We want to add a standard-size high-voltage coreless digital servo to the range, for people who fly fast RC helicopters and aeroplanes and race cars. They want speed more than muscle: 60 degrees in 0.04 s and 0.44 N m stall at 7.4 V, with 0.15 N m held all day. Travel is 60 degrees each way. Slop at the horn should stay under 0.6 degrees. The shortest horn arm people use is 10 mm. Linkages jam, and a jam mustn't burn it out. It lives outdoors from -20 to 60 °C in rain and spray. We won't claim a water rating.

It has to drop into the usual bay: body 40 x 20 mm, 55 mm over the ears, four 4.2 mm grommet seats 10 mm apart across and anywhere from 48.5 to 50 mm along. Keep it under 31 mm below the ears, 48 mm overall to the shaft tip, and 70 g with its lead. Where the lead comes out at one end, the exit may stand 6 mm proud before the wires bend. Horns are the standard 25-tooth type, 5.94 mm across, with an M3 screw. It runs on 6.0 to 7.4 V through the three-pin JR plug, which is good for 3 A, and takes 900 to 2100 µs pulses. Owners should be able to swap stripped gears without a soldering iron.

Figure on 20,000 a year and a works cost of about $25. We make small gears and moulded parts, so use our own lines where you can and buy the rest. Two limits: our hobs can't cut teeth as fine as the horn spline, and the only titanium we stock is commercially pure.

---

**What the ratings demand**

1. **Ratio.** 60° in 0.04 s is 250 rpm. A 17 x 18 mm coreless motor turns 21,500 rpm at 7.4 V, so the ratio can be 86:1 at most. The plug bears 3 A, so I limit the cool motor to 2.5 A. At 3.3 mN m/A and 65% efficiency, 0.44 N m needs at least 82:1. I choose 84.4:1, which gives 2.5 x 3.3 x 84.4 x 0.65 = 0.45 N m.

2. **Horn load.** 0.44 N m on a 10 mm arm is 44 N, acting about 14 mm above the underside of the ears.

3. **Heat.** The winding is about 7.4 V / 4.8 A = 1.5 ohm. Holding 0.15 N m takes 0.8 A and 1 W. A stall at 2.5 A makes nearly 10 W, so it can't be allowed to last.

**Folding 84:1 into a 40 mm body**

4. **Two gear axes, used twice.** Four spur stages (12:48, 15:45, 13:32, 14:40) have centres of 9, 9, 9 and 10.8 mm. Laid in a row they span 37.8 mm between axes, and over 54 mm with the motor and output gear. I fold them: gears 1 and 3 share a centre pin, and gear 2 turns above the motor on the motor's axis. Motor to output is then 19.8 mm.

5. **A bridge over the motor pinion.** Gear 2's pin can't reach the deck, because the motor pinion is in the way. A moulded bridge spans the pinion and holds the pin. A flat second wheel would have to sit on top of it. A hat-shaped wheel hangs its teeth down round the bridge and saves 3.8 mm of height.

6. **Close centres.** The last two meshes have 0.02 mm of backlash, which closes up if the centres draw in by 0.02 / (2 tan 20°) = 0.027 mm. Moulding alone won't hold that in glass-filled nylon. The bearing and pin seats in deck and cover are therefore machined after moulding, each piece in one set-up, to a position of 0.02. Four keys on a cross through the output axis centre the cover on the deck, however each piece shrinks.

**Gears that survive a stall**

7. **Last mesh.** 0.45 N m at 8 mm radius is 56 N. Contact stress is about 190 x 2.5 x √(56 / (3.4 x 5.6) x 1.35) = 950 MPa. Pure titanium is too soft and galls. The three compound pinions are 42CrMo4, phosphated to hold grease.

8. **Output gear.** Our hobs can't cut its spline, so it is metal injection moulded in stainless 420 with spline and socket formed. Its gear teeth are hobbed, then it is hardened and ground on the journal and bearing seat.

9. **Wheels.** These are 7075, hard anodised, for low mass and inertia. The motor pinion is brass.

10. **Output bearings.** A 6 x 10 x 3 ball bearing sits in the cover and a 5 x 8 x 2.5 on a post of the deck, 8.15 mm apart between mid-planes. Horn and mesh loads at their worst add to about 85 N above and 72 N below. The lower bearing also takes a push on the horn.

11. **End stop.** A 2 mm spring pin in the output gear meets ribs in the cover at 72°. That is beyond the commanded 60° and well inside the sensor's 110°. It touches a rib 5.3 mm off the axis, so the stall load there is 0.45 / 0.0053 = 85 N.

**A case that cools, seals and mounts**

12. **Middle section.** Nylon would keep the motor's heat in. Milling from solid aluminium costs too much cutting at $25. A 6063 extrusion gives cradle, sensor bay and screw channels in one section, leaving only the ends, bore and two threads to machine. The motor is bonded into it.

13. **Cover, deck and base.** These are PA6-GF30 mouldings with 0.5 to 1° of draft on most walls. The ears are 2.3 mm thick. 44 N at 14 mm height puts 31 N on each seat; at 5 mm from the wall, on 10 mm of width, that is about 18 MPa. The seats are drawn out by 0.75 mm to take bays from 48.5 to 50 mm.

14. **Seals.** Hard stops in the case joints set both silicone gaskets to 0.4 mm from 0.57 free, a 30% squeeze. O-rings seal the shaft and the four case screws, and the top screws have a sealing coat.

**Sensing and current**

15. **Potentiometer on the output axis.** Read from an earlier gear, the position would include gear slop. It hangs under the deck, its sleeve centred in the post's bore. An acetal coupler slides on its flatted shaft, slipping at about 5 N, so a push on the horn doesn't load the sensor beyond that, and the gear lifts out.

16. **One board across the base.** It carries the regulator, microcontroller and a four-MOSFET bridge. A shunt and comparator cut each pulse at a limit that the controller sets from a thermistor. It must be 2.5 A up to 20 °C and rise to 2.7 A at 90 °C, because the magnet weakens by about 8% on the way; then fall to 1.2 A at 100 °C. This isn't in the model yet: there the limit still falls steadily with warmth, which leaves about 2 A and 0.36 N m at 60 °C, a miss. After 0.6 s of stall the controller falls back to 0.9 A.

**Making, at 20,000 a year**

- Cover, deck, base, coupler: injection moulded; the seats of cover and deck are then machined.
- Middle case: extruded, sawn, milled, anodised.
- Wheels and pinions: turned and hobbed.
- Gear pins: 100Cr6, cut to length, hardened, ground to 0.008 mm under the 2 mm bores.
- Bushes: turned brass.
- Gaskets and strain relief: pressed silicone. Label and foam pad: die cut.
- Control board: four-layer FR4, parts reflowed.
- Bought: motor, potentiometer, bearings, O-rings, screws, stop pin, thrust washer, plug.

**Assembly and gear changes**

1. Press the pinion on the motor, stick on the foam pad and bond the motor into the middle case against a gauge.
2. Press each wheel on its pinion and re-ream the bore, which the press fit closes slightly.
3. On the deck, fit bush, second pin and lower bearing. Slide gear 1 under the bridge from the side and press in the centre pin. Screw the potentiometer underneath, then seat the deck.
4. Add thrust washer, gear 2, output gear with stop pin and coupler, then gear 3, all greased.
5. Lay the gasket, close the cover and drive the two M1.6 top screws into the middle case. The gear side is now shut while the base is still open.
6. Solder the wires. The motor and sensor wires have loops that let the base swing open. Bed the board in silicone, close the base and drive four 2 x 30 screws up into the cover.
7. Calibrate travel, trim the current limit and test.

For a gear change, all six screws come out and the cover lifts off. Gear 3, the output gear and gear 2 then lift out.

**Check against the brief**

- Speed, 0.04 s: 0.039 s before friction and acceleration. To be tested; the margin is thin. From rest it is missed: 2 g of winding at 7 mm radius has about 1 x 10⁻⁷ kg m², which 2.5 A (8.25 mN m) takes 27 ms to bring to 21,500 rpm. Half of that is lost, so 60° takes over 0.05 s. With only 1 ms to spare, less inertia alone can't win that back. We need a motor with much less inertia for its torque and also a lower ratio, with more current for the stall torque within the plug's 3 A, or the buyer's word, still to be asked for, that 0.04 s means running speed.
- Stall, 0.44 N m: 0.45 calculated for a cool servo at an assumed 65% efficiency, and only for the first 0.6 s. To be tested; the margin is thin. In 60 °C air, holding 0.15 N m makes about 1.5 W, which over 62 cm² of case at 10 W/m²K adds some 25 K and puts the case near 85 °C. The 10 W/m²K is a guess, so whether it stays under 90 °C has to be measured. There the limit of item 16, once it is in the model, gives 2.7 x 3.3 x 0.92 x 84.4 x 0.65 = 0.45 N m, to be tested as well. One such stall puts 2.7² x 1.9 ohm x 0.6 s = 8 J into about 2 g of winding and warms it by some 11 K. How hot repeated stalls make the winding has to be tested; above 90 °C at the case I trade torque for a motor that survives.
- 0.15 N m held: 0.8 A, or 0.9 A with a hot magnet, below even the 1.2 A limit at 100 °C. Temperature rise to be tested.
- Travel, 60° each way: met, stops at 72°.
- Slop under 0.6°: 0.49° at nominal sizes, but missed at the worst: centres 0.02 mm too wide add 0.015 mm of backlash to each of the last two meshes, 0.15° at the horn, which makes 0.64°. Closer seats or gears sorted by size have to be worked out. To be tested over the tolerances.
- 10 mm horn arm: to be tested. The ears see about 18 MPa by calculation; the bearing ratings are still to be confirmed with the supplier.
- Jam: depends on controller software still to be written. To be tested.
- -20 to 60 °C, rain and spray: to be tested. At -20 °C the nylon draws the last centres in by about 0.01 mm more than the gears shrink. With 0.02 mm of stray that uses up the 0.027 mm of item 6, so the backlash must be recalculated for the cold.
- Bay: met, 40 x 20 body, 55 over the ears, seats 48.5 to 50 by 10.
- Below the ears: met, 27.5 mm. Overall: met, 43.5 mm. Lead exit: met, 5 mm.
- Mass under 70 g: met by estimate, 63 g with lead.
- Horn, plug, supply: met, 25 teeth at 5.94 mm, M3, JR plug, 2.5 A at most as drawn, 2.7 A with the limit of item 16. Pulse response waits for the software.
- Gear swap without soldering: met for gears 2 and 3 and the output gear. Open for gear 1, which also needs the centre pin pulled out of its press fit. That may bring the deck bush along, so a puller or a spare deck with gear 1 fitted has to be devised. Missed for the motor pinion, which stays with the bonded motor. Before release the motor and sensor wires must be given plugs on the board, so that middle case, motor and pinion can be swapped as one spare; the room for the plugs, their cost and whether a current limit trimmed with the old motor suits the new one have to be worked out. The model doesn't have these plugs yet: it still has the soldered wires.
- $25: not costed, which must be done before release. The extrusion, the moulded deck and cover and the plain pins serve it.

The gears' weak spots are the last mesh at 950 MPa and the aluminium third wheel. With 31 N at its teeth in a stall, that wheel sees about 137 x 2.5 x √(31 / (2 x 5.2) x 1.41) = 700 MPa. Their life under repeated stalls is to be tested; if the third wheel pits, it must be made of steel.

design.py (build123d, millimetres) builds the pieces and their assembly, and ends with product, the parts list, where each made piece names the folder of its shop programs. Its other words: bodies: what moves as one, the first standing still; joins: how the copies of a body hold; joints: a tree, each at 0 in the pose drawn; couples: gears, screws, belts and cables; cables: drawn only; order: each copy with the way it comes from, and how far; show: about six seconds of the product at work; stands: false if it is held, hung or bolted down; mounted: what a wall, door or bench holds; yearly: how many are made in a year; spec: the ratings, loads, sizes and flows of such a product; drives: what moves each axis; tolerances: datums, sizes and fits that matter, by piece. Part 1 of 2:

FILE: design.py
"""Standard-size high-voltage coreless digital servo.

Case pieces share one frame: X along the case toward the lead end, Y across, Z up from the
underside of the base along the output axis. Gears and bought parts stand on their own axes.
"""
import math

from build123d import *


# ---- Case
LENGTH, WIDTH, CORNER_R = 40, 20, 2
DRAFT, CORE_DRAFT = 1, 0.5
BASE_H, GASKET_GAP, MIDDLE_H = 3.6, 0.4, 20
MIDDLE_Z = BASE_H + GASKET_GAP
MIDDLE_TOP = MIDDLE_Z + MIDDLE_H
COVER_Z = MIDDLE_TOP + GASKET_GAP
RIM, REGISTER_R, REGISTER_PLAY = 0.8, 1.2, 0.16  # rebates for base and deck, with room for the nylon to scatter and swell
KEY_W, KEY_PLAY = 2, 0.02  # four keys on a cross through the output axis centre the cover on the deck, however each shrinks
GASKET_T = 0.57  # free height, squeezed by 30%

# ---- Gear train, 84.4:1: module, pinion teeth, wheel teeth, face width of the wheel
STAGES = {1: (0.3, 12, 48, 1.2), 2: (0.3, 15, 45, 1.4), 3: (0.4, 13, 32, 2.0), 4: (0.4, 14, 40, 3.5)}
PRESSURE_ANGLE, SHIFT = 20, 0.3
BACKLASH = {1: 0.04, 2: 0.015, 3: 0.01, 4: 0.01}  # off each tooth: 0.27 deg at the output, 0.49 with the play of pins and bearings
CENTRES = {n: m * (z1 + z2) / 2 for n, (m, z1, z2, _) in STAGES.items()}
RATIOS = {n: z2 / z1 for n, (_, z1, z2, _) in STAGES.items()}
OUTPUT_X = 10
CENTRE_X = OUTPUT_X - CENTRES[4]
MOTOR_X = CENTRE_X - CENTRES[1]
TRAVEL = 60  # each way from neutral
KEYS = [Location((OUTPUT_X, WIDTH / 2), 90), Location((OUTPUT_X, -WIDTH / 2), -90), Location((LENGTH / 2, 0), 0), Location((-LENGTH / 2, 0), 180)]

# ---- Screws
CASE_SCREW_D, CASE_SCREW_L, CASE_SCREW_THREAD, CASE_HEAD_D, CASE_HEAD_H = 2, 30, 7, 4, 1.2
CASE_SCREW_X, CASE_SCREW_Y, CASE_SCREW_SEAT = 17.3, 7.3, 1.3
CASE_SCREWS = [(sx * CASE_SCREW_X, sy * CASE_SCREW_Y) for sx in (1, -1) for sy in (1, -1)]
CASE_CLEAR_D, CASE_PILOT_D, CASE_PILOT_TOP = 2.3, 1.65, 32
TOP_SCREW_D, TOP_SCREW_PITCH, TOP_SCREW_L, TOP_HEAD_D, TOP_HEAD_H = 1.6, 0.35, 18, 2.8, 0.9
TOP_SCREW_X, TOP_SCREW_Y, TOP_SCREW_SEAT = 3.2, 7.7, 37.4
TOP_SCREWS = [(TOP_SCREW_X, s * TOP_SCREW_Y) for s in (1, -1)]
TOP_CLEAR_D, TOP_TAP_DRILL, TOP_TAP_DEPTH, TOP_DRILL_DEPTH = 1.8, 1.25, 4.4, 5.6
TOP_SCREW_THREAD = 6
POT_SCREW_D, POT_SCREW_L, POT_HEAD_D, POT_HEAD_H, POT_SCREW_OFF, POT_PILOT_D = 1.7, 4, 4.4, 1.2, 6.25, 1.4
POT_SCREWS = [(OUTPUT_X + s * POT_SCREW_OFF, 0) for s in (1, -1)]
SHAFT_CORD, SCREW_CORD = 0.6, 0.5  # of the O-rings

# ---- Base, inside
BASE_FLOOR, BASE_WALL, BASE_EDGE_R, BASE_BOSS_D = 1, 1.7, 0.8, 5.4
BASE_REBATE = 0.8
SPIGOT_TOP = MIDDLE_Z + BASE_REBATE
HEAD_ROOM_D, GLAND_D, GLAND_H = 4.2, 2.8, 0.65  # each head bears on 6.4 mm2 round its gland
BOARD_Z, BOARD_T, LEDGE_W = 1.3, 0.8, 1.4
BOARD_TOP = BOARD_Z + BOARD_T
NOTCH_W, NOTCH_DRAFT = 5.8, 4

# ---- Middle case, inside
MIDDLE_WALL, CRADLE_WALL, CRADLE_END, DIE_R = 1.3, 1.4, -16, 0.4
MOTOR_BORE, MOTOR_BORE_RAW = 17.1, 16.6
CHANNEL_D, CHANNEL_MOUTH, TAP_BOSS_D = 2.4, 1.6, 4
DECK_REBATE = 1
DECK_Z = MIDDLE_TOP - DECK_REBATE

# ---- Gear deck
DECK_FLOOR, DECK_TOP, DECK_RIM, DECK_PAD_D, DECK_RIB = 24.2, 25.4, 1.9, 4, 0.9
BUSH_BOSS_D, BUSH_BOSS_TOP = 6.4, 24.5
BRIDGE_D, BRIDGE_DRAFT, BRIDGE_UNDER, BRIDGE_TOP, BRIDGE_WINDOW = 7.4, 3, 27.2, 28.2, 1.4
PIN_BOSS_D, PIN_BOSS_TOP, PIN_SOCKET_Z = 4.2, 30.3, 28
POST_D, PILOT_PLAY = 5.9, 0.02  # the bore of the post centres the sleeve of the potentiometer
POT_BOSS_D, POT_SEAT_H, POT_FENCE_L, POT_FENCE_Y = 3.4, 4.2, 6, 6.05  # the bosses end 0.3 short, so the heads clamp the potentiometer

# ---- Gear cover
EAR_Z, EAR_T, EAR_SPAN, EAR_CORNER_R = 27.5, 2.3, 55, 0.4
EAR_TOP = EAR_Z + EAR_T
MOUNT_ALONG, MOUNT_ACROSS, MOUNT_D, SLOT_W = 48.5, 10, 4.2, 1.9  # standard servo bay, seats for rubber grommets
MOUNT_SLACK = 0.75  # the seats are drawn out toward the tips, to take bays of 48.5 to 50
MOUNTS = [(sx * MOUNT_ALONG / 2, sy * MOUNT_ACROSS / 2) for sx in (1, -1) for sy in (1, -1)]
GUSSET_W, GUSSET, BLEND_R = 1.6, 3, 0.3
CROWN_X, CROWN_Z, CROWN_R, BEVEL, SHOULDER_R = 7, 37.2, 100, 1.8, 0.4
TOP_Z, TOP_W, TOP_FRONT, TOP_CORNER_R, TOP_DRAFT = 38.3, 17.6, 17.8, 1, 6
PAD_Z, PAD_W, PAD_FRONT, PAD_BACK, PAD_DRAFT, BACK_SLOPE = 39.3, 16.6, 0, -12, 12, 45
CONE_D, CONE_TOP_D, CONE_TOP = 14.6, 8.4, 39.5
LABEL_L, LABEL_W, LABEL_T, LABEL_R = 10.6, 15, 0.2, 0.6
LABEL_X = (PAD_FRONT + PAD_BACK) / 2
TOP_HEAD_ROOM_D = 3.1
COVER_WALL, ROOF, UPPER_ROOM_W = 1.4, 1.3, 15
CORNER_BOSS_D, TUBE_D, TUBE_Z, BEARING_BOSS_D, COVER_BOSS_D, COVER_RIB = 3.6, 3.4, 27, 12.6, 5.6, 1
BOSS_TIE_W = 6.6  # joins the bearing boss to the end wall
SHAFT_HOLE_D, SEAL_D, SEAL_H = 6.2, 6.95, 0.75
STOP_RIB, STOP_RIB_Z, STOP_RIB_Y, STOP_BUTTRESS = 1.4, 32.6, 5.1, 4.5  # the stop pin meets them at 72 deg each way

# ---- Pins, bushes and compound gears
BORE, PIN_PLAY, PIN_CHAMFER = 2, 0.008, 0.3  # reamed bores run greased on ground pins
PIN_D = BORE - PIN_PLAY
PRESS = 0.015  # in metal: knurled shanks in their wheels, motor shaft
PIN_PRESS, NYLON_PRESS, SEAT_PRESS = 0.02, 0.04, 0.08  # in plastics, about 1% each: second pin; knurled bushes, post and coupler; upper bearing
SLIP = 0.005  # of the output gear in its bearings, so that it lifts out
BUSH_D, BUSH_L, FLANGE_D, FLANGE_T = 3.6, 1.6, 4.6, 0.4
COVER_BUSH = (BORE, BUSH_D, BUSH_L, FLANGE_D, FLANGE_T)
DECK_BUSH_BORE, DECK_BUSH_D, DECK_BUSH_L, DECK_FLANGE_D, DECK_FLANGE_T = 1.98, 4, 1.4, 5, 0.3  # the centre pin is pressed into it
DECK_BUSH = (DECK_BUSH_BORE, DECK_BUSH_D, DECK_BUSH_L, DECK_FLANGE_D, DECK_FLANGE_T)
WASHER_BORE, WASHER_D, WASHER_T = 2.1, 3.5, 0.5  # between gears 1 and 3
THRUST, PROUD, EDGE, LEAD_IN = 0.05, 0.15, 0.15, 0.3
CENTRE_PIN_L, SECOND_PIN_L = 14, 9
SHANK_D = {1: 3.6, 2: 4, 3: 4.4}
SHANK_L = {1: STAGES[1][3] + PROUD, 2: 1.6 + PROUD, 3: STAGES[3][3] + PROUD}
PINION_W = {1: 1.9, 2: 2.65, 3: 4}
# Each pin's stack floats 0.2 and the output gear 0.15; at any end of these, gears that overlap without meshing stay 0.3 apart.
GEAR_Z = {1: BUSH_BOSS_TOP + DECK_FLANGE_T + THRUST, 2: PIN_BOSS_TOP + THRUST}
WASHER_Z = GEAR_Z[1] + SHANK_L[1] + PINION_W[1] + THRUST
GEAR_Z[3] = WASHER_Z + WASHER_T + THRUST
HAT_D, HAT_BORE, HAT_H, HAT_DEPTH = 10.2, 8, 5.4, 3.8
COVER_BUSH_Z = GEAR_Z[3] + PINION_W[3] + SHANK_L[3] + THRUST + FLANGE_T
BUSH_SEAT_L = BUSH_L + 0.35
MOTOR_PINION_W, MOTOR_PINION_Z = 2.2, 24.7

# ---- Output gear, from the underside of its hub. It stands on the lower bearing, and its collar meets the upper one.
OUTPUT_Z, HUB_D, HUB_H, COLLAR_D = 27.2, 11, 1.4, 7
OUTPUT_FACE = HUB_H + STAGES[4][3]
UPPER_BEARING, LOWER_BEARING = (6, 10, 3), (5, 8, 2.5)  # bore, outside, width
UPPER_BEARING_Z, RING_RELIEF, OUTPUT_PLAY = 35.1, 0.3, 0.15
COLLAR_TOP = UPPER_BEARING_Z - OUTPUT_PLAY - OUTPUT_Z
SPLINE_TEETH, SPLINE_D, SPLINE_ROOT_D, SPLINE_TOP, SPLINE_L = 25, 5.94, 5.3, 43.5, 4  # standard 25T horn spline
RAMP_L, RAMP_ANGLE = 0.6, 20  # the spline's grooves run out in a lead-in for the shaft ring, to ISO 3601-2
HORN_THREAD, HORN_THREAD_L, HORN_DRILL, HORN_DRILL_L = 3, 5, 2.5, 6.5  # M3 horn screw
NOSE_R, HORN_MOUTH = 0.5, 3.3
SOCKET_AF, SOCKET_FLAT, SOCKET_H, CORE_D, CORE_H = 4.5, 1.9, 5, 3, 7.8  # the flat lets the coupler in one way only
STOP_D, STOP_L, STOP_RADIUS, STOP_DEPTH = 2, 5, 5.6, 2.5  # a drilled hole for an ISO 8752 spring pin
STOP_WALL, STOP_SLOT, STOP_GRIP, STOP_POINT = 0.4, 0.2, 0.05, 0.6
COUPLER_H, COUPLER_FLAT, COUPLER_PLAY = 2.1, 1.8, 0.04  # it slides on the shaft of the potentiometer
GATE_POCKET_W, GATE_POCKET = 1.2, 0.4  # keeps the stub of the gate off the socket
CRUSH_R, CRUSH_L, CRUSH = 0.2, 1, 0.02  # a rib keeps flat on flat, and slips at about 5 N

# ---- Bought units
MOTOR_D, MOTOR_L, MOTOR_BOSS_D, MOTOR_BOSS_H, MOTOR_SHAFT_D, MOTOR_SHAFT_L = 17, 18, 5, 1, 1.5, 3.9
TAG_Y, TAG_L = 6.2, 1.2
POT_L, POT_W, POT_H, POT_SHAFT_D, POT_SHAFT_L, POT_FLAT, POT_FLAT_L = 9, 11, 4.5, 2.5, 9, 0.6, 2.6
POT_SLEEVE_D, POT_SLEEVE_H = 3.3, 2
LUG_Y, LUG_PITCH, LUG_L = -4, 2.5, 2
PLUG_L, PLUG_W, PLUG_T, PLUG_PITCH = 14, 7.9, 2.6, 2.54  # three-pin JR servo plug
FOAM_L, FOAM_W, FOAM_T, FOAM_R, FOAM_X = 6, 8, 4, 1.5, -14.4

# ---- Board and its wire pads
BOARD_PLAY, BOARD_END = 0.15, 15.2
LEAD_PAD_X, LEAD_PAD_PITCH = 13.1, 2.1
MOTOR_PAD_X, MOTOR_PAD_Y, MOTOR_WIRE_D = -0.9, 1.3, 0.9
POT_PAD_X, POT_PAD_Y, POT_PAD_PITCH, POT_WIRE_D = 10, -6.3, 2.1, 0.8

# ---- Lead and strain relief
WIRE_D, LEAD_Z = 1.5, 2.3
RELIEF_W, RELIEF_H, RELIEF_T = 7, 4, 1.4
BOOT_W, BOOT_H, BOOT_L, BOOT_TAPER = 6, 3.2, 3.6, 3
RELIEF_INNER_W, RELIEF_INNER_T, RELIEF_SQUEEZE, RIBBON_WEB = 7.4, 0.9, 0.1, 0.4


def level(z, down=False):
    return Plane((0, 0, z), x_dir=(1, 0, 0), z_dir=(0, 0, -1 if down else 1))


def lean(height, degrees):
    return height * math.tan(math.radians(degrees))


def rounded(z, length, width, r, x=0, down=False):
    with BuildSketch(level(z, down)) as sketch:
        with Locations((x, 0)):
            RectangleRounded(length, width, r)
    return sketch.sketch


def outline(z, inset=0, r=CORNER_R, down=False):
    """The plan of the case, set in by inset."""
    return rounded(z, LENGTH - 2 * inset, WIDTH - 2 * inset, r, down=down)


def discs(z, d, places=((0, 0),), down=False):
    with BuildSketch(level(z, down)) as sketch:
        with Locations(*places):
            Circle(d / 2)
    return sketch.sketch


def section(points):
    """A polygon in the XZ plane."""
    with BuildSketch(Plane.XZ) as sketch:
        with BuildLine():
            Polyline(*points, close=True)
        make_face()
    return sketch.sketch


def tube_section(bore, outside, z0, z1, edge=EDGE):
    """Half section of a ring with its four edges broken."""
    a, b = bore / 2, outside / 2
    return section([(a + edge, z0), (b - edge, z0), (b, z0 + edge), (b, z1 - edge), (b - edge, z1), (a + edge, z1), (a, z1 - edge), (a, z0 + edge)])


def tip_d(gear):
    module, teeth, shift, _ = gear
    return module * (teeth + 2 + 2 * shift)


def pinion_of(stage):
    return STAGES[stage][0], STAGES[stage][1], SHIFT, BACKLASH[stage]


def wheel_of(stage):
    return STAGES[stage][0], STAGES[stage][2], -SHIFT, BACKLASH[stage]


def tooth_gaps(z, gear):
    """The spaces between involute teeth; a tooth points along +X."""
    module, teeth, shift, backlash = gear
    a = math.radians(PRESSURE_ANGLE)
    pitch = module * teeth / 2
    base, root, tip = pitch * math.cos(a), pitch - module * (1.25 - shift), tip_d(gear) / 2
    thickness = module * (math.pi / 2 + 2 * shift * math.tan(a)) - backlash
    start, end = max(base, root), tip + 0.1 * module

    def flank(r, side):
        roll = math.acos(min(base / r, 1))
        half_tooth = thickness / (2 * pitch) + math.tan(a) - a - math.tan(roll) + roll
        turn = math.pi / teeth + side * (math.pi / teeth - half_tooth)
        return r * math.cos(turn), r * math.sin(turn)

    with BuildSketch(mode=Mode.PRIVATE) as gap:
        with BuildLine():
            for side in (1, -1):
                ThreePointArc(flank(start, side), flank((start + end) / 2, side), flank(end, side))
                if root < base:
                    Line(flank(root, side), flank(start, side))
            Line(flank(root, 1), flank(root, -1))
            Polyline(flank(end, 1), Vector(flank(end, 1)) * 1.05, Vector(flank(end, -1)) * 1.05, flank(end, -1))
        make_face()
    with BuildSketch(level(z)) as gaps:
        with PolarLocations(0, teeth):
            add(gap.sketch)
    return gaps.sketch


def crown(x, drop=0):
    """Height of the cover's arched shoulder."""
    return CROWN_Z - CROWN_R + math.sqrt((CROWN_R - drop) ** 2 - (x - CROWN_X) ** 2)


def shoulder_section(drop=0):
    """Side view of the shoulder, bevelled at both ends; drop sets it in by a wall."""
    knee = LENGTH / 2 - BEVEL - lean(drop, 22.5)
    run = LENGTH / 2 + 1 - knee
    with BuildSketch(Plane.XZ) as sketch:
        with BuildLine():
            ThreePointArc((-knee, crown(-knee, drop)), (0, crown(0, drop)), (knee, crown(knee, drop)))
            Polyline((knee, crown(knee, drop)), (knee + run, crown(knee, drop) - run), (knee + run, MIDDLE_Z),
                     (-knee - run, MIDDLE_Z), (-knee - run, crown(-knee, drop) - run), (-knee, crown(-knee, drop)))
        make_face()
        fillet(sketch.vertices().filter_by(lambda v: abs(v.X) < LENGTH / 2), 2 * SHOULDER_R)
    return sketch.sketch


def back_slope_section(drop=0):
    """What is cut away behind the label pad."""
    x, rise = PAD_BACK + drop / math.sin(math.radians(BACK_SLOPE)), lean(1, BACK_SLOPE)
    return section([(x + 2, PAD_Z + 2 * rise), (x - 12, PAD_Z - 12 * rise), (x - 12, PAD_Z + 2 * rise)])


def cover_top():
    """Raised top, label pad and the cone round the shaft."""
    foot, pad_h = 6, PAD_Z - TOP_Z
    grow, pad_grow = lean(foot, TOP_DRAFT), lean(pad_h, PAD_DRAFT)
    with BuildPart() as top:
        extrude(rounded(TOP_Z - foot, 2 * (TOP_FRONT + grow), TOP_W + 2 * grow, TOP_CORNER_R + grow), foot, taper=TOP_DRAFT)
        fillet(top.faces().sort_by(Axis.Z)[-1].edges(), 0.25)
        pad_l = PAD_FRONT - PAD_BACK + 4
        extrude(rounded(TOP_Z, pad_l + 2 * pad_grow, PAD_W + 2 * pad_grow, 0.4 + pad_grow, PAD_FRONT - pad_l / 2), pad_h, taper=PAD_DRAFT)
        extrude(back_slope_section(), WIDTH, both=True, mode=Mode.SUBTRACT)
        with Locations((OUTPUT_X, 0, TOP_Z)):
            Cone(CONE_D / 2, CONE_TOP_D / 2, CONE_TOP - TOP_Z, align=(Align.CENTER, Align.CENTER, Align.MIN))
    return top.part


def cover_room():
    """The room for the gears, round the screw bosses, bearing boss, bush bosses and stop ribs."""
    with BuildPart(mode=Mode.PRIVATE) as upper:
        extrude(rounded(DECK_TOP + 6, 2 * (TOP_FRONT - ROOF), UPPER_ROOM_W, 2), TOP_Z - ROOF - DECK_TOP - 6, taper=DRAFT)
        extrude(back_slope_section(ROOF), WIDTH, both=True, mode=Mode.SUBTRACT)
        extrude(rounded(TOP_Z, BEARING_BOSS_D, BOSS_TIE_W, 1, OUTPUT_X + BEARING_BOSS_D / 2, down=True), TOP_Z - DECK_TOP, taper=CORE_DRAFT, mode=Mode.SUBTRACT)
    with BuildPart() as room:
        extrude(outline(DECK_TOP, COVER_WALL, 1), CROWN_Z - DECK_TOP, taper=CORE_DRAFT)
        extrude(shoulder_section(ROOF), WIDTH, both=True, mode=Mode.INTERSECT)
        add(upper.part)
        grow = lean(TOP_Z - DECK_TOP, CORE_DRAFT)
        with BuildSketch(level(TOP_Z, down=True)):
            with Locations(*[(x + math.copysign(1, x), y + math.copysign(1, y)) for x, y in CASE_SCREWS]):
                RectangleRounded(CORNER_BOSS_D + 2 + 2 * grow, CORNER_BOSS_D + 2 + 2 * grow, CORNER_BOSS_D / 2 + grow)
        extrude(amount=TOP_Z - DECK_TOP, taper=CORE_DRAFT, mode=Mode.SUBTRACT)
        for z, d, places in ((TUBE_Z, TUBE_D, TOP_SCREWS), (UPPER_BEARING_Z, BEARING_BOSS_D, [(OUTPUT_X, 0)]),
                             (COVER_BUSH_Z, COVER_BOSS_D, [(CENTRE_X, 0), (MOTOR_X, 0)])):
            with Locations(*[(x, y, z) for x, y in places]):
                Cone(d / 2, d / 2 + lean(TOP_Z - z, CORE_DRAFT), TOP_Z - z, align=(Align.CENTER, Align.CENTER, Align.MIN), mode=Mode.SUBTRACT)
        # Rib from the bearing boss through both bush bosses
        with Locations(((OUTPUT_X + MOTOR_X) / 2, 0, COVER_BUSH_Z + 0.3)):
            Box(OUTPUT_X - MOTOR_X, COVER_RIB, 3, align=(Align.CENTER, Align.CENTER, Align.MIN), mode=Mode.SUBTRACT)
        # Stop ribs, each with a buttress behind it
        stop_grow = 2 * lean(TOP_Z - STOP_RIB_Z, CORE_DRAFT)
        with BuildSketch(level(TOP_Z, down=True)):
            with Locations(*[(OUTPUT_X, s * (STOP_RIB_Y + 2)) for s in (1, -1)]):
                Rectangle(STOP_RIB + stop_grow, 4)
            with Locations(*[(OUTPUT_X - (STOP_BUTTRESS - STOP_RIB) / 2, s * (STOP_RIB_Y + STOP_RIB / 2)) for s in (1, -1)]):
                Rectangle(STOP_BUTTRESS + stop_grow, STOP_RIB)
        extrude(amount=TOP_Z - STOP_RIB_Z, taper=CORE_DRAFT, mode=Mode.SUBTRACT)
    return room.part


def ear_blend():
    """The radius in which each ear meets the end wall."""
    with BuildPart() as blend:
        extrude(rounded(EAR_TOP, LENGTH + 2, WIDTH + 2, CORNER_R, down=True), 1)
        extrude(outline(EAR_Z), EAR_T + 2 * BLEND_R, taper=DRAFT)
        fillet(blend.faces().filter_by(Plane.XY).filter_by_position(Axis.Z, EAR_TOP - 0.01, EAR_TOP + 0.01)[0].inner_wires()[0].edges(), BLEND_R)
        extrude(rounded(EAR_Z, EAR_SPAN, WIDTH - BLEND_R, EAR_CORNER_R), EAR_T + 2 * BLEND_R, taper=DRAFT, mode=Mode.INTERSECT)
    return blend.part


def keys(z, width, depth, flare=0):
    """Four blocks that reach in by depth from the outside of the case, from z up to the cover's ledge; flare widens their tops."""
    side = [(width / 2, z), (width / 2, DECK_TOP - flare), (width / 2 + flare, DECK_TOP)] if flare else [(width / 2, z), (width / 2, DECK_TOP)]
    with BuildPart() as blocks:
        for key in KEYS:
            with BuildSketch(Plane(key * Plane.YZ.offset(-RIM / 2).location)):
                Polygon(*side, *[(-y, height) for y, height in reversed(side)], align=None)
            extrude(amount=RIM / 2 - depth)
    return blocks.part


def make_gear_cover(stock=0):
    """stock: what the moulding leaves on the seats that are bored afterwards."""
    top, room, blend, lugs = cover_top(), cover_room(), ear_blend(), keys(COVER_Z, KEY_W - KEY_PLAY, COVER_WALL)
    with BuildPart() as cover:
        extrude(outline(EAR_Z), CROWN_Z + 1 - EAR_Z, taper=DRAFT)
        extrude(shoulder_section(), WIDTH, both=True, mode=Mode.INTERSECT)
        arch = [f for f in cover.faces() if f.center().Z > EAR_TOP and f.normal_at().Z > 0.5]
        fillet([e for f in arch for e in f.edges() if sum(e in g.edges() for g in arch) == 1], SHOULDER_R)
        extrude(outline(EAR_Z, down=True), EAR_Z - COVER_Z, taper=CORE_DRAFT)
        add(top)
        extrude(discs(TOP_SCREW_SEAT, TOP_HEAD_ROOM_D, TOP_SCREWS, down=True), 1)
        # Ears with keyhole seats and gussets
        with BuildSketch(level(EAR_Z)):
            RectangleRounded(EAR_SPAN, WIDTH, EAR_CORNER_R)
            with Locations(*[(x + math.copysign(MOUNT_SLACK / 2, x), y) for x, y in MOUNTS]):
                SlotCenterToCenter(MOUNT_SLACK, MOUNT_D, mode=Mode.SUBTRACT)
            with Locations(*[(math.copysign(EAR_SPAN / 2, x), y) for x, y in MOUNTS]):
                Rectangle(MOUNT_D, SLOT_W, mode=Mode.SUBTRACT)
        extrude(amount=EAR_T, taper=DRAFT)
        add(blend)
        foot, wall = LENGTH / 2 + GUSSET, LENGTH / 2 - 1
        with BuildPart():
            extrude(rounded(EAR_TOP, 2 * foot + 2, GUSSET_W, 0.2), GUSSET + 1, taper=DRAFT)
            extrude(section([(foot, EAR_TOP), (wall, EAR_TOP + GUSSET + 1), (wall, EAR_TOP)]), WIDTH, both=True, mode=Mode.INTERSECT)
            mirror(about=Plane.YZ)
        extrude(rounded(PAD_Z - LABEL_T, LABEL_L + 0.2, LABEL_W + 0.2, LABEL_R + 0.1, LABEL_X), LABEL_T, mode=Mode.SUBTRACT)
        # Inside
        add(room, mode=Mode.SUBTRACT)
        extrude(outline(COVER_Z, RIM, REGISTER_R), DECK_TOP - COVER_Z, mode=Mode.SUBTRACT)
        add(lugs)
        bore, gland, seat = (UPPER_BEARING[1] - SEAT_PRESS) / 2, SEAL_D / 2 - stock, UPPER_BEARING_Z + UPPER_BEARING[2]
        revolve(section([(0, UPPER_BEARING_Z), (bore + LEAD_IN, UPPER_BEARING_Z), (bore - stock, UPPER_BEARING_Z + LEAD_IN + stock), (bore - stock, seat),
                         (bore - 0.6, seat), (bore - 0.6, seat + 0.1), (gland, seat + 0.1), (gland, seat + SEAL_H),
                         (SHAFT_HOLE_D / 2, seat + SEAL_H), (SHAFT_HOLE_D / 2, CONE_TOP), (0, CONE_TOP)]).moved(Pos(OUTPUT_X)),
                Axis((OUTPUT_X, 0, 0), (0, 0, 1)), mode=Mode.SUBTRACT)
        extrude(discs(COVER_BUSH_Z, BUSH_D - 2 * stock, [(CENTRE_X, 0), (MOTOR_X, 0)]), BUSH_SEAT_L, mode=Mode.SUBTRACT)
        extrude(discs(DECK_TOP, CASE_PILOT_D, CASE_SCREWS), CASE_PILOT_TOP - DECK_TOP, mode=Mode.SUBTRACT)
        extrude(discs(TUBE_Z, TOP_CLEAR_D + lean(TOP_SCREW_SEAT - TUBE_Z, CORE_DRAFT), TOP_SCREWS), TOP_SCREW_SEAT - TUBE_Z, taper=CORE_DRAFT, mode=Mode.SUBTRACT)
        extrude(discs(TOP_SCREW_SEAT, TOP_HEAD_ROOM_D, TOP_SCREWS), CONE_TOP - TOP_SCREW_SEAT, mode=Mode.SUBTRACT)
    return cover.part


def middle_profile(bore=MOTOR_BORE):
    """The extruded section: motor cradle, sensor bay, open screw channels and two bosses for the top screws."""
    inner_l, inner_w = LENGTH - 2 * MIDDLE_WALL, WIDTH - 2 * MIDDLE_WALL
    with BuildSketch(mode=Mode.PRIVATE) as bay:
        with Locations((CENTRE_X - 2, 0)):
            Rectangle(inner_l / 2 - CENTRE_X + 2, inner_w, align=(Align.MIN, Align.CENTER))
        with Locations((MOTOR_X, 0)):
            Circle(MOTOR_BORE / 2 + CRADLE_WALL, mode=Mode.SUBTRACT)
        with Locations(*[(x - 3, y) for x, y in TOP_SCREWS]):
            SlotCenterToCenter(6, TAP_BOSS_D, mode=Mode.SUBTRACT)
        with Locations(*CASE_SCREWS[:2]):
            Circle(CHANNEL_D / 2 + 1.1, mode=Mode.SUBTRACT)
        fillet(bay.vertices(), 2 * DIE_R)
        for x, y in CASE_SCREWS[:2]:
            with Locations((x, y)):
                Circle(CHANNEL_D / 2)
            with Locations(Location((x, y), math.copysign(45, y))):
                Rectangle(CHANNEL_D + 1, CHANNEL_MOUTH, align=(Align.MAX, Align.CENTER))
    with BuildSketch() as profile:
        RectangleRounded(LENGTH, WIDTH, CORNER_R)
        add(bay.sketch, mode=Mode.SUBTRACT)
        with Locations((MOTOR_X, 0)):
            Circle(bore / 2, mode=Mode.SUBTRACT)
        with Locations((-inner_l / 2, 0)):
            RectangleRounded(CRADLE_END + inner_l / 2, 2 * CASE_SCREW_Y, 1, align=(Align.MIN, Align.CENTER), mode=Mode.SUBTRACT)
        with Locations(*CASE_SCREWS[2:]):
            Circle(CHANNEL_D / 2, mode=Mode.SUBTRACT)
    return profile.sketch


def make_middle_case():
    with BuildPart() as case:
        extrude(middle_profile().moved(Pos(0, 0, MIDDLE_Z)), MIDDLE_H)
        extrude(outline(MIDDLE_Z, RIM, REGISTER_R), BASE_REBATE, mode=Mode.SUBTRACT)
        extrude(outline(DECK_Z, RIM, REGISTER_R), DECK_REBATE, mode=Mode.SUBTRACT)
        extrude(discs(DECK_Z, TOP_SCREW_D, TOP_SCREWS, down=True), TOP_TAP_DEPTH, mode=Mode.SUBTRACT)
        extrude(discs(DECK_Z, TOP_TAP_DRILL, TOP_SCREWS, down=True), TOP_DRILL_DEPTH, mode=Mode.SUBTRACT)
    return case.part


def base_room_plan(z, inset=0):
    """The room inside the base, between the four screw bosses."""
    with BuildSketch(level(z, down=True)) as plan:
        Rectangle(LENGTH - 2 * (BASE_WALL + inset), WIDTH - 2 * (BASE_WALL + inset))
        with Locations(*CASE_SCREWS):
            Circle(BASE_BOSS_D / 2 + inset, mode=Mode.SUBTRACT)
        fillet(plan.vertices(), 0.5)
    return plan.sketch


def notch_section(x, grow=0, top=SPIGOT_TOP):
    """The notch for the strain relief, seen from the lead end."""
    low, high = NOTCH_W / 2 + grow, NOTCH_W / 2 + grow + lean(top - BASE_FLOOR, NOTCH_DRAFT)
    with BuildSketch(Plane.YZ.offset(x)) as sketch:
        Polygon((-low, BASE_FLOOR - grow), (low, BASE_FLOOR - grow), (high, top), (-high, top), align=None)
    return sketch.sketch


def make_base():
    with BuildPart() as base:
        extrude(outline(BASE_H, down=True), BASE_H, taper=DRAFT)
        fillet(base.faces().sort_by(Axis.Z)[0].edges(), BASE_EDGE_R)
        # Inside and underside
        extrude(outline(BASE_H, RIM + REGISTER_PLAY, REGISTER_R), SPIGOT_TOP - BASE_H)
        chamfer(base.faces().sort_by(Axis.Z)[-1].edges(), LEAD_IN)
        extrude(base_room_plan(SPIGOT_TOP), SPIGOT_TOP - BOARD_Z, taper=DRAFT, mode=Mode.SUBTRACT)
        extrude(rounded(BOARD_Z, 2 * (CASE_SCREW_X - BASE_BOSS_D / 2 - 0.2), WIDTH - 2 * (BASE_WALL + LEDGE_W), 1, down=True), BOARD_Z - BASE_FLOOR, mode=Mode.SUBTRACT)
        extrude(rounded(BOARD_Z, 8, RELIEF_INNER_W + 0.4, 0.3, LENGTH / 2 - BASE_WALL - 4.1, down=True), BOARD_Z - BASE_FLOOR, mode=Mode.SUBTRACT)
        extrude(notch_section(LENGTH / 2 - 3), 4, mode=Mode.SUBTRACT)
        for d, depth in ((HEAD_ROOM_D, CASE_SCREW_SEAT), (GLAND_D, CASE_SCREW_SEAT + GLAND_H), (CASE_CLEAR_D, SPIGOT_TOP)):
            extrude(discs(0, d, CASE_SCREWS), depth, mode=Mode.SUBTRACT)
    return base.part


def bridge_cone():
    """The outside of the bridge over the motor pinion."""
    height = BRIDGE_TOP - DECK_Z
    foot = BRIDGE_D / 2 + lean(DECK_FLOOR - DECK_Z, BRIDGE_DRAFT)
    with BuildPart() as cone:
        with Locations((MOTOR_X, 0, DECK_Z)):
            Cone(foot, foot - lean(height, BRIDGE_DRAFT), height, align=(Align.CENTER, Align.CENTER, Align.MIN))
    return cone.part


def make_gear_deck(stock=0):
    """stock: what the moulding leaves on the post and in the seats that are bored afterwards."""
    bridge, slots, (post_d, _, post_h) = bridge_cone(), keys(DECK_FLOOR, KEY_W, DECK_RIM + 0.4, LEAD_IN), LOWER_BEARING
    with BuildPart(mode=Mode.PRIVATE) as window:
        add(bridge)
        with Locations((MOTOR_X + BRIDGE_WINDOW, 0, DECK_Z)):
            Box(BRIDGE_D, 2 * BRIDGE_D, BRIDGE_UNDER - DECK_Z, align=(Align.MIN, Align.CENTER, Align.MIN), mode=Mode.INTERSECT)
    with BuildPart() as deck:
        extrude(outline(DECK_Z, RIM + REGISTER_PLAY, REGISTER_R), DECK_TOP - DECK_Z)
        chamfer(deck.faces().sort_by(Axis.Z)[-1].edges(), 0.2)
        chamfer(deck.faces().sort_by(Axis.Z)[0].edges(), LEAD_IN)
        # Tray with corner pads and a cross rib
        with BuildSketch(level(DECK_FLOOR)) as tray:
            Rectangle(LENGTH - 2 * DECK_RIM, WIDTH - 2 * DECK_RIM)
            with Locations(*CASE_SCREWS):
                Circle(DECK_PAD_D / 2, mode=Mode.SUBTRACT)
            with Locations((OUTPUT_X, 0)):
                Rectangle(DECK_RIB, WIDTH, mode=Mode.SUBTRACT)
            fillet(tray.vertices(), 0.5)
        extrude(amount=DECK_TOP - DECK_FLOOR, mode=Mode.SUBTRACT)
        add(slots, mode=Mode.SUBTRACT)
        # Post for the lower bearing, boss for the centre bush, bridge for the second pin
        extrude(discs(DECK_FLOOR, POST_D, [(OUTPUT_X, 0)]), OUTPUT_Z - DECK_FLOOR, taper=CORE_DRAFT)
        extrude(discs(OUTPUT_Z, post_d + NYLON_PRESS + 2 * stock, [(OUTPUT_X, 0)]), post_h)
        chamfer(deck.faces().sort_by(Axis.Z)[-1].edges(), LEAD_IN + stock)
        extrude(discs(DECK_FLOOR, BUSH_BOSS_D, [(CENTRE_X, 0)]), BUSH_BOSS_TOP - DECK_FLOOR)
        add(bridge)
        extrude(discs(BRIDGE_TOP, PIN_BOSS_D, [(MOTOR_X, 0)]), PIN_BOSS_TOP - BRIDGE_TOP, taper=DRAFT)
        add(window.part, mode=Mode.SUBTRACT)
        extrude(discs(DECK_Z, MOTOR_BOSS_D + 0.04, [(MOTOR_X, 0)]), BRIDGE_UNDER - DECK_Z, taper=CORE_DRAFT, mode=Mode.SUBTRACT)
        extrude(discs(DECK_Z, MOTOR_BOSS_D + 2 * LEAD_IN, [(MOTOR_X, 0)]), LEAD_IN, taper=45, mode=Mode.SUBTRACT)
        extrude(discs(PIN_SOCKET_Z, PIN_D - PIN_PRESS - 2 * stock, [(MOTOR_X, 0)]), PIN_BOSS_TOP - PIN_SOCKET_Z, mode=Mode.SUBTRACT)
        extrude(discs(DECK_Z, DECK_BUSH_D - 2 * stock, [(CENTRE_X, 0)]), BUSH_BOSS_TOP - DECK_Z, mode=Mode.SUBTRACT)
        # Seat of the potentiometer: two screw bosses and two fences
        extrude(discs(DECK_Z, POT_BOSS_D, POT_SCREWS, down=True), POT_SEAT_H, taper=CORE_DRAFT)
        with BuildSketch(level(DECK_Z, down=True)):
            with Locations(*[(OUTPUT_X, s * POT_FENCE_Y) for s in (1, -1)]):
                Rectangle(POT_FENCE_L, 2 * POT_FENCE_Y - POT_W - 0.1)
        extrude(amount=POT_SEAT_H, taper=CORE_DRAFT)
        extrude(discs(DECK_Z - POT_H, POT_PILOT_D, POT_SCREWS), POT_H + 0.2, mode=Mode.SUBTRACT)
        extrude(discs(DECK_Z, POT_SLEEVE_D + PILOT_PLAY - 2 * stock, [(OUTPUT_X, 0)]), OUTPUT_Z + post_h - DECK_Z,
                taper=CORE_DRAFT if stock else 0, mode=Mode.SUBTRACT)
        # Screw passages
        with BuildSketch(level(DECK_Z)):
            with Locations(*CASE_SCREWS):
                Circle(CASE_CLEAR_D / 2)
            with Locations(*[(x, y + math.copysign(1, y)) for x, y in TOP_SCREWS]):
                SlotCenterToCenter(2, TOP_CLEAR_D + 0.1, rotation=90)
        extrude(amount=DECK_TOP - DECK_Z, mode=Mode.SUBTRACT)
    return deck.part


def spline_corners():
    """The serration: a land and a root of a sixth of the pitch each, with straight flanks between."""
    pitch = 2 * math.pi / SPLINE_TEETH
    tooth = ((SPLINE_D, -1), (SPLINE_D, 1), (SPLINE_ROOT_D, 5), (SPLINE_ROOT_D, 7))
    return [(size / 2 * math.cos((k + twelfths / 12) * pitch), size / 2 * math.sin((k + twelfths / 12) * pitch))
            for k in range(SPLINE_TEETH) for size, twelfths in tooth]


def keyed_hexagon(z, across_flats, flat):
    """A hexagon with its +X corner cut off."""
    with BuildSketch(level(z)) as sketch:
        RegularPolygon(across_flats / 2, 6, major_radius=False)
        with Locations((flat, 0)):
            Rectangle(across_flats, across_flats, align=(Align.MIN, Align.CENTER), mode=Mode.SUBTRACT)
    return sketch.sketch


def make_output_gear():
    top = SPLINE_TOP - OUTPUT_Z
    rim, journal = tip_d(wheel_of(4)) / 2, (UPPER_BEARING[0] - SLIP) / 2
    seat_d, seat_h = LOWER_BEARING[1] + SLIP, LOWER_BEARING[2]
    ramp_z = top - SPLINE_L - RAMP_L
    with BuildPart(mode=Mode.PRIVATE) as grooves:
        with BuildSketch(level(ramp_z)):
            Circle(COLLAR_D / 2)
            Polygon(*spline_corners(), align=None, mode=Mode.SUBTRACT)
        extrude(amount=RAMP_L + SPLINE_L)
        with Locations((0, 0, ramp_z)):
            Cone(journal, journal - lean(RAMP_L, RAMP_ANGLE), RAMP_L, align=(Align.CENTER, Align.CENTER, Align.MIN), mode=Mode.SUBTRACT)
    with BuildPart() as gear:
        revolve(section([
            (0, CORE_H), (CORE_D / 2, CORE_H), (CORE_D / 2, seat_h + RING_RELIEF),
            (seat_d / 2 - 0.5, seat_h + RING_RELIEF), (seat_d / 2 - 0.5, seat_h), (seat_d / 2, seat_h), (seat_d / 2, 0.3), (seat_d / 2 + 0.3, 0),
            (HUB_D / 2 - EDGE, 0), (HUB_D / 2, EDGE), (HUB_D / 2, HUB_H), (rim, HUB_H), (rim, OUTPUT_FACE),
            (COLLAR_D / 2, OUTPUT_FACE), (COLLAR_D / 2, COLLAR_TOP), (journal, COLLAR_TOP), (journal, top),
            (HORN_MOUTH / 2, top), (HORN_THREAD / 2, top - (HORN_MOUTH - HORN_THREAD) / 2), (HORN_THREAD / 2, top - HORN_THREAD_L),
            (HORN_DRILL / 2, top - HORN_THREAD_L), (HORN_DRILL / 2, top - HORN_DRILL_L), (0, top - HORN_DRILL_L - lean(HORN_DRILL / 2, 20))]), Axis.Z)
        fillet(gear.faces().sort_by(Axis.Z)[-1].outer_wire().edges(), NOSE_R)
        extrude(tooth_gaps(HUB_H, wheel_of(4)), STAGES[4][3], mode=Mode.SUBTRACT)
        add(grooves.part, mode=Mode.SUBTRACT)
        # Socket for the coupler and hole for the stop pin
        extrude(keyed_hexagon(seat_h, SOCKET_AF, SOCKET_FLAT), SOCKET_H - seat_h, mode=Mode.SUBTRACT)
        extrude(discs(OUTPUT_FACE, STOP_D, [(STOP_RADIUS, 0)], down=True), STOP_DEPTH, mode=Mode.SUBTRACT)
        with Locations(level(OUTPUT_FACE - STOP_DEPTH, down=True) * Pos(STOP_RADIUS)):
            Cone(STOP_D / 2, 0, STOP_POINT, align=(Align.CENTER, Align.CENTER, Align.MIN), mode=Mode.SUBTRACT)
    return gear.part


def pinion(n):
    """The pinion of compound gear n, with the shank that is pressed into its wheel."""
    bore, shank, rim = BORE / 2, (SHANK_D[n] + PRESS) / 2, tip_d(pinion_of(n + 1)) / 2
    top = SHANK_L[n] + PINION_W[n]
    with BuildPart() as part:
        revolve(section([(bore, EDGE), (bore + EDGE, 0), (shank - EDGE, 0), (shank, LEAD_IN), (shank, SHANK_L[n]), (rim, SHANK_L[n]),
                         (rim, top - EDGE), (rim - EDGE, top), (bore + EDGE, top), (bore, top - EDGE)]), Axis.Z)
        extrude(tooth_gaps(SHANK_L[n], pinion_of(n + 1)), PINION_W[n], mode=Mode.SUBTRACT)
    return part.part


def plain_gear(teeth, bore, width):
    """A gear of one width with a chamfered bore."""
    with BuildPart() as part:
        extrude(discs(0, tip_d(teeth)), width)
        Hole(bore / 2)
        chamfer(part.edges().filter_by(GeomType.CIRCLE).sort_by(SortBy.RADIUS)[:2], EDGE)
        extrude(tooth_gaps(0, teeth), width, mode=Mode.SUBTRACT)
    return part.part


def make_first_pinion():
    return pinion(1)


def make_second_pinion():
    return pinion(2)


def make_third_pinion():
    return pinion(3)


def make_first_wheel():
    return plain_gear(wheel_of(1), SHANK_D[1], STAGES[1][3])


def make_second_wheel():
    """Hat-shaped, to stand over the bridge of the deck."""
    rim, face, bore = tip_d(wheel_of(2)) / 2, STAGES[2][3], SHANK_D[2] / 2
    with BuildPart() as wheel:
        revolve(section([(HAT_BORE / 2, 0), (rim, 0), (rim, face), (HAT_D / 2, face), (HAT_D / 2, HAT_H - 0.3), (HAT_D / 2 - 0.3, HAT_H),
                         (bore + EDGE, HAT_H), (bore, HAT_H - EDGE), (bore, HAT_DEPTH), (HAT_BORE / 2, HAT_DEPTH)]), Axis.Z)
        extrude(tooth_gaps(0, wheel_of(2)), face, mode=Mode.SUBTRACT)
    return wheel.part


def make_third_wheel():
    return plain_gear(wheel_of(3), SHANK_D[3], STAGES[3][3])


def make_motor_pinion():
    return plain_gear(pinion_of(1), MOTOR_SHAFT_D - PRESS, MOTOR_PINION_W)


def flanged_bush(bore, outside, length, flange_d, flange_t):
    """Flange on z = 0, body below."""
    hole, body = bore / 2, (outside + NYLON_PRESS) / 2
    with BuildPart() as bush:
        revolve(section([(hole, EDGE - length), (hole + EDGE, -length), (body - EDGE, -length), (body, LEAD_IN - length), (body, 0),
                         (flange_d / 2, 0), (flange_d / 2, flange_t), (hole + LEAD_IN, flange_t), (hole, flange_t - LEAD_IN)]), Axis.Z)
    return bush.part


def make_bush():
    return flanged_bush(*COVER_BUSH)


def make_deck_bush():
    return flanged_bush(*DECK_BUSH)


def make_thrust_washer():
    with BuildPart() as washer:
        extrude(discs(0, WASHER_D), WASHER_T)
        Hole(WASHER_BORE / 2)
    return washer.part


def pin(d, length):
    with BuildPart() as part:
        extrude(discs(0, d), length)
        chamfer(part.edges().filter_by(GeomType.CIRCLE), PIN_CHAMFER)
    return part.part


def make_centre_pin():
    return pin(PIN_D, CENTRE_PIN_L)


def make_second_pin():
    return pin(PIN_D, SECOND_PIN_L)


def make_stop_pin():
    """A slotted spring pin, 2.3 across before it is driven; the slot faces away from the axis."""
    outside = STOP_D + STOP_GRIP
    with BuildPart() as part:
        revolve(tube_section(outside - 2 * STOP_WALL, outside, 0, STOP_L), Axis.Z)
        Box(outside, STOP_SLOT, STOP_L, align=(Align.MIN, Align.CENTER, Align.MIN), mode=Mode.SUBTRACT)
    return part.part


def flatted_shaft(z, play=0):
    """The section of the potentiometer's shaft; play widens its round side only."""
    with BuildSketch(level(z)) as sketch:
        Circle(POT_SHAFT_D / 2 + play)
        with Locations((POT_SHAFT_D / 2 - POT_FLAT, 0)):
            Rectangle(POT_SHAFT_D, 2 * POT_SHAFT_D, align=(Align.MIN, Align.CENTER), mode=Mode.SUBTRACT)
    return sketch.sketch


def make_sensor_coupler():
    """Keyed in the output gear by its cut corner, alike at both ends."""
    with BuildPart() as coupler:
        extrude(keyed_hexagon(0, SOCKET_AF + NYLON_PRESS, COUPLER_FLAT), COUPLER_H)
        extrude(flatted_shaft(0, COUPLER_PLAY), COUPLER_H, mode=Mode.SUBTRACT)
        chamfer(coupler.faces().filter_by(Plane.XY).edges(), 0.25)
        extrude(rounded(0, 2 * GATE_POCKET, GATE_POCKET_W, 0.15, COUPLER_FLAT), COUPLER_H, mode=Mode.SUBTRACT)
        extrude(discs((COUPLER_H - CRUSH_L) / 2, 2 * CRUSH_R, [(CRUSH - CRUSH_R - POT_SHAFT_D / 2, 0)]), CRUSH_L)
    return coupler.part


def make_gasket():
    with BuildPart() as gasket:
        extrude(outline(0, 0.03), GASKET_T)
        extrude(outline(0, RIM + REGISTER_PLAY, REGISTER_R), GASKET_T, mode=Mode.SUBTRACT)
        fillet(gasket.edges().filter_by(Axis.Z, reverse=True), GASKET_T / 2 - 0.01)
    return gasket.part


def across(x, width, height, r, z=LEAD_Z):
    """A rounded rectangle square to the lead."""
    with BuildSketch(Plane.YZ.offset(x)) as sketch:
        with Locations((0, z)):
            RectangleRounded(width, height, r)
    return sketch.sketch


def lead_passage(x):
    with BuildSketch(Plane.YZ.offset(x)) as sketch:
        with Locations((0, LEAD_Z)):
            SlotCenterToCenter(2 * WIRE_D, WIRE_D)
    return sketch.sketch


def lead_grip(x):
    """Closes round each of the three wires."""
    with BuildSketch(Plane.YZ.offset(x)) as sketch:
        with Locations(*[(k * WIRE_D, LEAD_Z) for k in (-1, 0, 1)]):
            Circle(WIRE_D / 2 - RELIEF_SQUEEZE)
        with Locations((0, LEAD_Z)):
            Rectangle(2 * WIRE_D, RIBBON_WEB)
    return sketch.sketch


def make_strain_relief():
    end, inner = LENGTH / 2, LENGTH / 2 - BASE_WALL - 0.1
    with BuildPart() as relief:
        extrude(across(end, RELIEF_W, RELIEF_H, 0.3), RELIEF_T)
        extrude(across(end + RELIEF_T, BOOT_W, BOOT_H, 0.5), BOOT_L, taper=BOOT_TAPER)
        # Neck in the notch, with a land for the gasket, and inner flange
        extrude(notch_section(inner, RELIEF_SQUEEZE, BASE_H), end - inner)
        extrude(notch_section(inner, RELIEF_SQUEEZE), end - RIM - REGISTER_PLAY - inner)
        extrude(across(inner - RELIEF_INNER_T, RELIEF_INNER_W, SPIGOT_TOP - BASE_FLOOR, 0.3, (SPIGOT_TOP + BASE_FLOOR) / 2), RELIEF_INNER_T)
        extrude(lead_grip(inner - RELIEF_INNER_T), end + RELIEF_T - inner + RELIEF_INNER_T, mode=Mode.SUBTRACT)
        extrude(lead_passage(end + RELIEF_T), BOOT_L, mode=Mode.SUBTRACT)
    return relief.part


def board_plan():
    with BuildSketch() as plan:
        Rectangle(LENGTH - 2 * (BASE_WALL + 2 * BOARD_PLAY), WIDTH - 2 * (BASE_WALL + 2 * BOARD_PLAY))
        with Locations(*CASE_SCREWS):
            Circle(BASE_BOSS_D / 2 + 2 * BOARD_PLAY, mode=Mode.SUBTRACT)
        with Locations((BOARD_END, 0)):
            Rectangle(WIDTH, WIDTH, align=(Align.MIN, Align.CENTER), mode=Mode.SUBTRACT)
        fillet(plan.vertices(), 0.6)
    return plan.sketch


def make_control_board():
    with BuildPart() as board:
        extrude(board_plan(), BOARD_T)
    return board.part


def make_foam_pad():
    """At its free thickness."""
    with BuildPart() as pad:
        extrude(rounded(0, FOAM_L, FOAM_W, FOAM_R), FOAM_T)
    return pad.part


def make_label():
    with BuildPart() as label:
        extrude(rounded(0, LABEL_L, LABEL_W, LABEL_R), LABEL_T)
    return label.part


def make_motor():
    """Can, magnet and brush cap with two solder tags; the front face is z = 0."""
    can, shaft = MOTOR_D / 2, MOTOR_SHAFT_D / 2 + 0.01
    with BuildPart() as motor:
        revolve(section([(shaft, MOTOR_BOSS_H), (MOTOR_BOSS_D / 2, MOTOR_BOSS_H), (MOTOR_BOSS_D / 2, 0), (can - 0.4, 0), (can, -0.4),
                         (can, 0.3 - MOTOR_L), (can - 0.3, -MOTOR_L), (0, -MOTOR_L), (0, 1 - MOTOR_L), (can - 0.8, 1 - MOTOR_L), (can - 0.8, -1),
                         (can - 2, -1), (can - 2, 4.4 - MOTOR_L), (shaft, 4.4 - MOTOR_L)]), Axis.Z)
        with Locations(*[(0, s * TAG_Y, -MOTOR_L) for s in (1, -1)]):
            Box(0.3, 1.4, TAG_L, align=(Align.CENTER, Align.CENTER, Align.MAX))
    return motor.part


def make_motor_rotor():
    """Shaft, commutator and cup winding."""
    can, shaft = MOTOR_D / 2, MOTOR_SHAFT_D / 2
    with BuildPart() as rotor:
        revolve(section([(0, MOTOR_SHAFT_L), (shaft - 0.2, MOTOR_SHAFT_L), (shaft, MOTOR_SHAFT_L - 0.2), (shaft, 4.2 - MOTOR_L), (can - 1.8, 4.2 - MOTOR_L),
                         (can - 1.8, -1.5), (can - 1, -1.5), (can - 1, 3.2 - MOTOR_L), (1.3, 3.2 - MOTOR_L), (1.3, 1.1 - MOTOR_L), (0, 1.1 - MOTOR_L)]), Axis.Z)
    return rotor.part

def make_potentiometer():
    """The front face is z = 0."""
    with BuildPart() as pot:
        extrude(rounded(0, POT_L, POT_W, 0.8, down=True), POT_H)
        extrude(discs(0, POT_SLEEVE_D), POT_SLEEVE_H)
        chamfer(pot.faces().sort_by(Axis.Z)[-1].edges(), LEAD_IN)
        extrude(discs(POT_SLEEVE_H, POT_SHAFT_D + 0.04, down=True), POT_SLEEVE_H + POT_H - 1, mode=Mode.SUBTRACT)
        with Locations(*[(k * LUG_PITCH, LUG_Y, -POT_H) for k in (-1, 0, 1)]):
            Box(1, 0.3, LUG_L, align=(Align.CENTER, Align.CENTER, Align.MAX))
    return pot.part


def make_potentiometer_shaft():
    with BuildPart() as shaft:
        extrude(discs(1.05 - POT_H, POT_SHAFT_D), POT_H - 1.05 + POT_SHAFT_L - POT_FLAT_L)
        extrude(flatted_shaft(POT_SHAFT_L - POT_FLAT_L), POT_FLAT_L)
        chamfer(shaft.faces().sort_by(Axis.Z)[-1].edges(), 0.2)
    return shaft.part


def bearing_ring(sizes, outer):
    bore, outside, width = sizes
    split_d = bore + 0.45 * (outside - bore)
    with BuildPart() as ring:
        revolve(tube_section(split_d + 0.1, outside, 0, width, 0.1) if outer else tube_section(bore, split_d, 0, width, 0.1), Axis.Z)
    return ring.part


def make_upper_bearing_inner():
    return bearing_ring(UPPER_BEARING, False)


def make_upper_bearing_outer():
    return bearing_ring(UPPER_BEARING, True)


def make_lower_bearing_inner():
    return bearing_ring(LOWER_BEARING, False)


def make_lower_bearing_outer():
    return bearing_ring(LOWER_BEARING, True)


def o_ring(bore, cord):
    with BuildPart() as ring:
        Torus((bore + cord) / 2, cord / 2)
    return ring.part


def make_shaft_ring():
    return o_ring(UPPER_BEARING[0], SHAFT_CORD)


def make_screw_ring():
    return o_ring(CASE_SCREW_D, SCREW_CORD)


def cross_head_screw(d, length, head_d, head_h):
    with BuildPart() as screw:
        extrude(discs(0, head_d), head_h)
        fillet(screw.faces().sort_by(Axis.Z)[-1].edges(), 0.4 * head_h)
        extrude(discs(0, d, down=True), length)
        chamfer(screw.faces().sort_by(Axis.Z)[0].edges(), 0.15 * d)
        for turn in (0, 90):
            arm = section([(-0.6 * d, head_h), (0.6 * d, head_h), (0.15 * d, 0.1), (-0.15 * d, 0.1)])
            extrude(arm.rotate(Axis.Z, turn), 0.13 * d, both=True, mode=Mode.SUBTRACT)
    return screw.part


def make_case_screw():
    return cross_head_screw(CASE_SCREW_D, CASE_SCREW_L, CASE_HEAD_D, CASE_HEAD_H)


def make_top_screw():
    return cross_head_screw(TOP_SCREW_D, TOP_SCREW_L, TOP_HEAD_D, TOP_HEAD_H)


def make_sensor_screw():
    return cross_head_screw(POT_SCREW_D, POT_SCREW_L, POT_HEAD_D, POT_HEAD_H)


def make_plug():
    """Lies on z = 0, the wires come in at x = 0."""
    with BuildPart() as plug:
        Box(PLUG_L, PLUG_W, PLUG_T, align=(Align.MIN, Align.CENTER, Align.MIN))
        chamfer(plug.edges().filter_by(Axis.X).group_by(Axis.Z)[-1], 0.6)
        for k in (-1, 0, 1):
            with Locations((0, k * PLUG_PITCH, PLUG_T / 2)):
                Box(6, 1.7, 1.7, mode=Mode.SUBTRACT)
            with Locations((PLUG_L, k * PLUG_PITCH, PLUG_T / 2)):
                Box(12, 0.9, 0.9, mode=Mode.SUBTRACT)
    return plug.part


STAND = Pos(0, 0, EAR_SPAN / 2) * Rot(0, -90, 0)
FLIP = Rot(180, 0, 0)
PLUG_AT = (66, -6, 0)


def place(x=0, y=0, z=0, turn=0):
    return STAND * Pos(x, y, z) * Rot(0, 0, turn)


def point(x, y, z):
    return [round(v, 3) for v in place(x, y, z).position]


def way(x, y, z):
    return [-z, y, x]


def half_pitch(stage):
    return 180 / STAGES[stage][1]


if __name__ == "__main__":
    gasket, bush, screw_ring = make_gasket(), make_bush(), make_screw_ring()
    case_screw, top_screw, sensor_screw = make_case_screw(), make_top_screw(), make_sensor_screw()
    squeeze = (GASKET_T - GASKET_GAP) / 2
    assembly = Compound(children=[
        place() * make_middle_case(),  # Middle case-1
        place() * make_gear_cover(),  # Gear cover-1
        place() * make_base(),  # Base-1
        place() * make_gear_deck(),  # Gear deck-1
        *[place(z=z - squeeze) * gasket for z in (BASE_H, MIDDLE_TOP)],  # Gasket
        place() * make_strain_relief(),  # Strain relief-1
        place(LABEL_X, 0, PAD_Z - LABEL_T) * make_label(),  # Label-1
        place(z=BOARD_Z) * make_control_board(),  # Control board-1
        place(FOAM_X, 0, BOARD_TOP) * make_foam_pad(),  # Foam pad-1
        place(MOTOR_X, 0, DECK_Z) * make_motor(),  # Motor-1
        place(MOTOR_X, 0, DECK_Z) * make_motor_rotor(),  # Motor rotor-1
        place(MOTOR_X, 0, MOTOR_PINION_Z, half_pitch(1)) * make_motor_pinion(),  # Motor pinion-1
        place(CENTRE_X, 0, GEAR_Z[1] + PROUD) * make_first_wheel(),  # First wheel-1
        place(CENTRE_X, 0, GEAR_Z[1]) * make_first_pinion(),  # First pinion-1
        place(MOTOR_X, 0, GEAR_Z[2] + SHANK_L[2] - HAT_H) * make_second_wheel(),  # Second wheel-1
        place(MOTOR_X, 0, GEAR_Z[2], half_pitch(3)) * make_second_pinion(),  # Second pinion-1
        place(CENTRE_X, 0, GEAR_Z[3] + PINION_W[3]) * make_third_wheel(),  # Third wheel-1
        place(CENTRE_X, 0, GEAR_Z[3] + PINION_W[3] + SHANK_L[3], half_pitch(4)) * FLIP * make_third_pinion(),  # Third pinion-1
        place(OUTPUT_X, 0, OUTPUT_Z) * make_output_gear(),  # Output gear-1
        place(OUTPUT_X + STOP_RADIUS, 0, OUTPUT_Z + OUTPUT_FACE - STOP_DEPTH) * make_stop_pin(),  # Stop pin-1
        place(OUTPUT_X, 0, OUTPUT_Z + SOCKET_H - COUPLER_H) * make_sensor_coupler(),  # Sensor coupler-1
        place(CENTRE_X, 0, DECK_Z) * make_centre_pin(),  # Centre pin-1
        place(MOTOR_X, 0, PIN_SOCKET_Z) * make_second_pin(),  # Second pin-1
        place(CENTRE_X, 0, WASHER_Z) * make_thrust_washer(),  # Thrust washer-1
        place(CENTRE_X, 0, BUSH_BOSS_TOP) * make_deck_bush(),  # Deck bush-1
        *[place(x, 0, COVER_BUSH_Z) * FLIP * bush for x in (CENTRE_X, MOTOR_X)],  # Bush
        place(OUTPUT_X, 0, UPPER_BEARING_Z) * make_upper_bearing_inner(),  # Upper bearing inner-1
        place(OUTPUT_X, 0, UPPER_BEARING_Z) * make_upper_bearing_outer(),  # Upper bearing outer-1
        place(OUTPUT_X, 0, OUTPUT_Z) * make_lower_bearing_inner(),  # Lower bearing inner-1
        place(OUTPUT_X, 0, OUTPUT_Z) * make_lower_bearing_outer(),  # Lower bearing outer-1
        place(OUTPUT_X, 0, UPPER_BEARING_Z + UPPER_BEARING[2] + SEAL_H - SHAFT_CORD / 2) * make_shaft_ring(),  # Shaft ring-1
        place(OUTPUT_X, 0, DECK_Z) * make_potentiometer(),  # Potentiometer-1
        place(OUTPUT_X, 0, DECK_Z) * make_potentiometer_shaft(),  # Potentiometer shaft-1
        *[place(x, y, DECK_Z - POT_H) * FLIP * sensor_screw for x, y in POT_SCREWS],  # Sensor screw
        *[place(x, y, TOP_SCREW_SEAT, 20) * top_screw for x, y in TOP_SCREWS],  # Top screw
        *[place(x, y, CASE_SCREW_SEAT) * FLIP * case_screw for x, y in CASE_SCREWS],  # Case screw
        *[place(x, y, CASE_SCREW_SEAT + GLAND_H / 2) * screw_ring for x, y in CASE_SCREWS],  # Screw ring
        Pos(PLUG_AT) * make_plug(),  # Plug-1
    ])
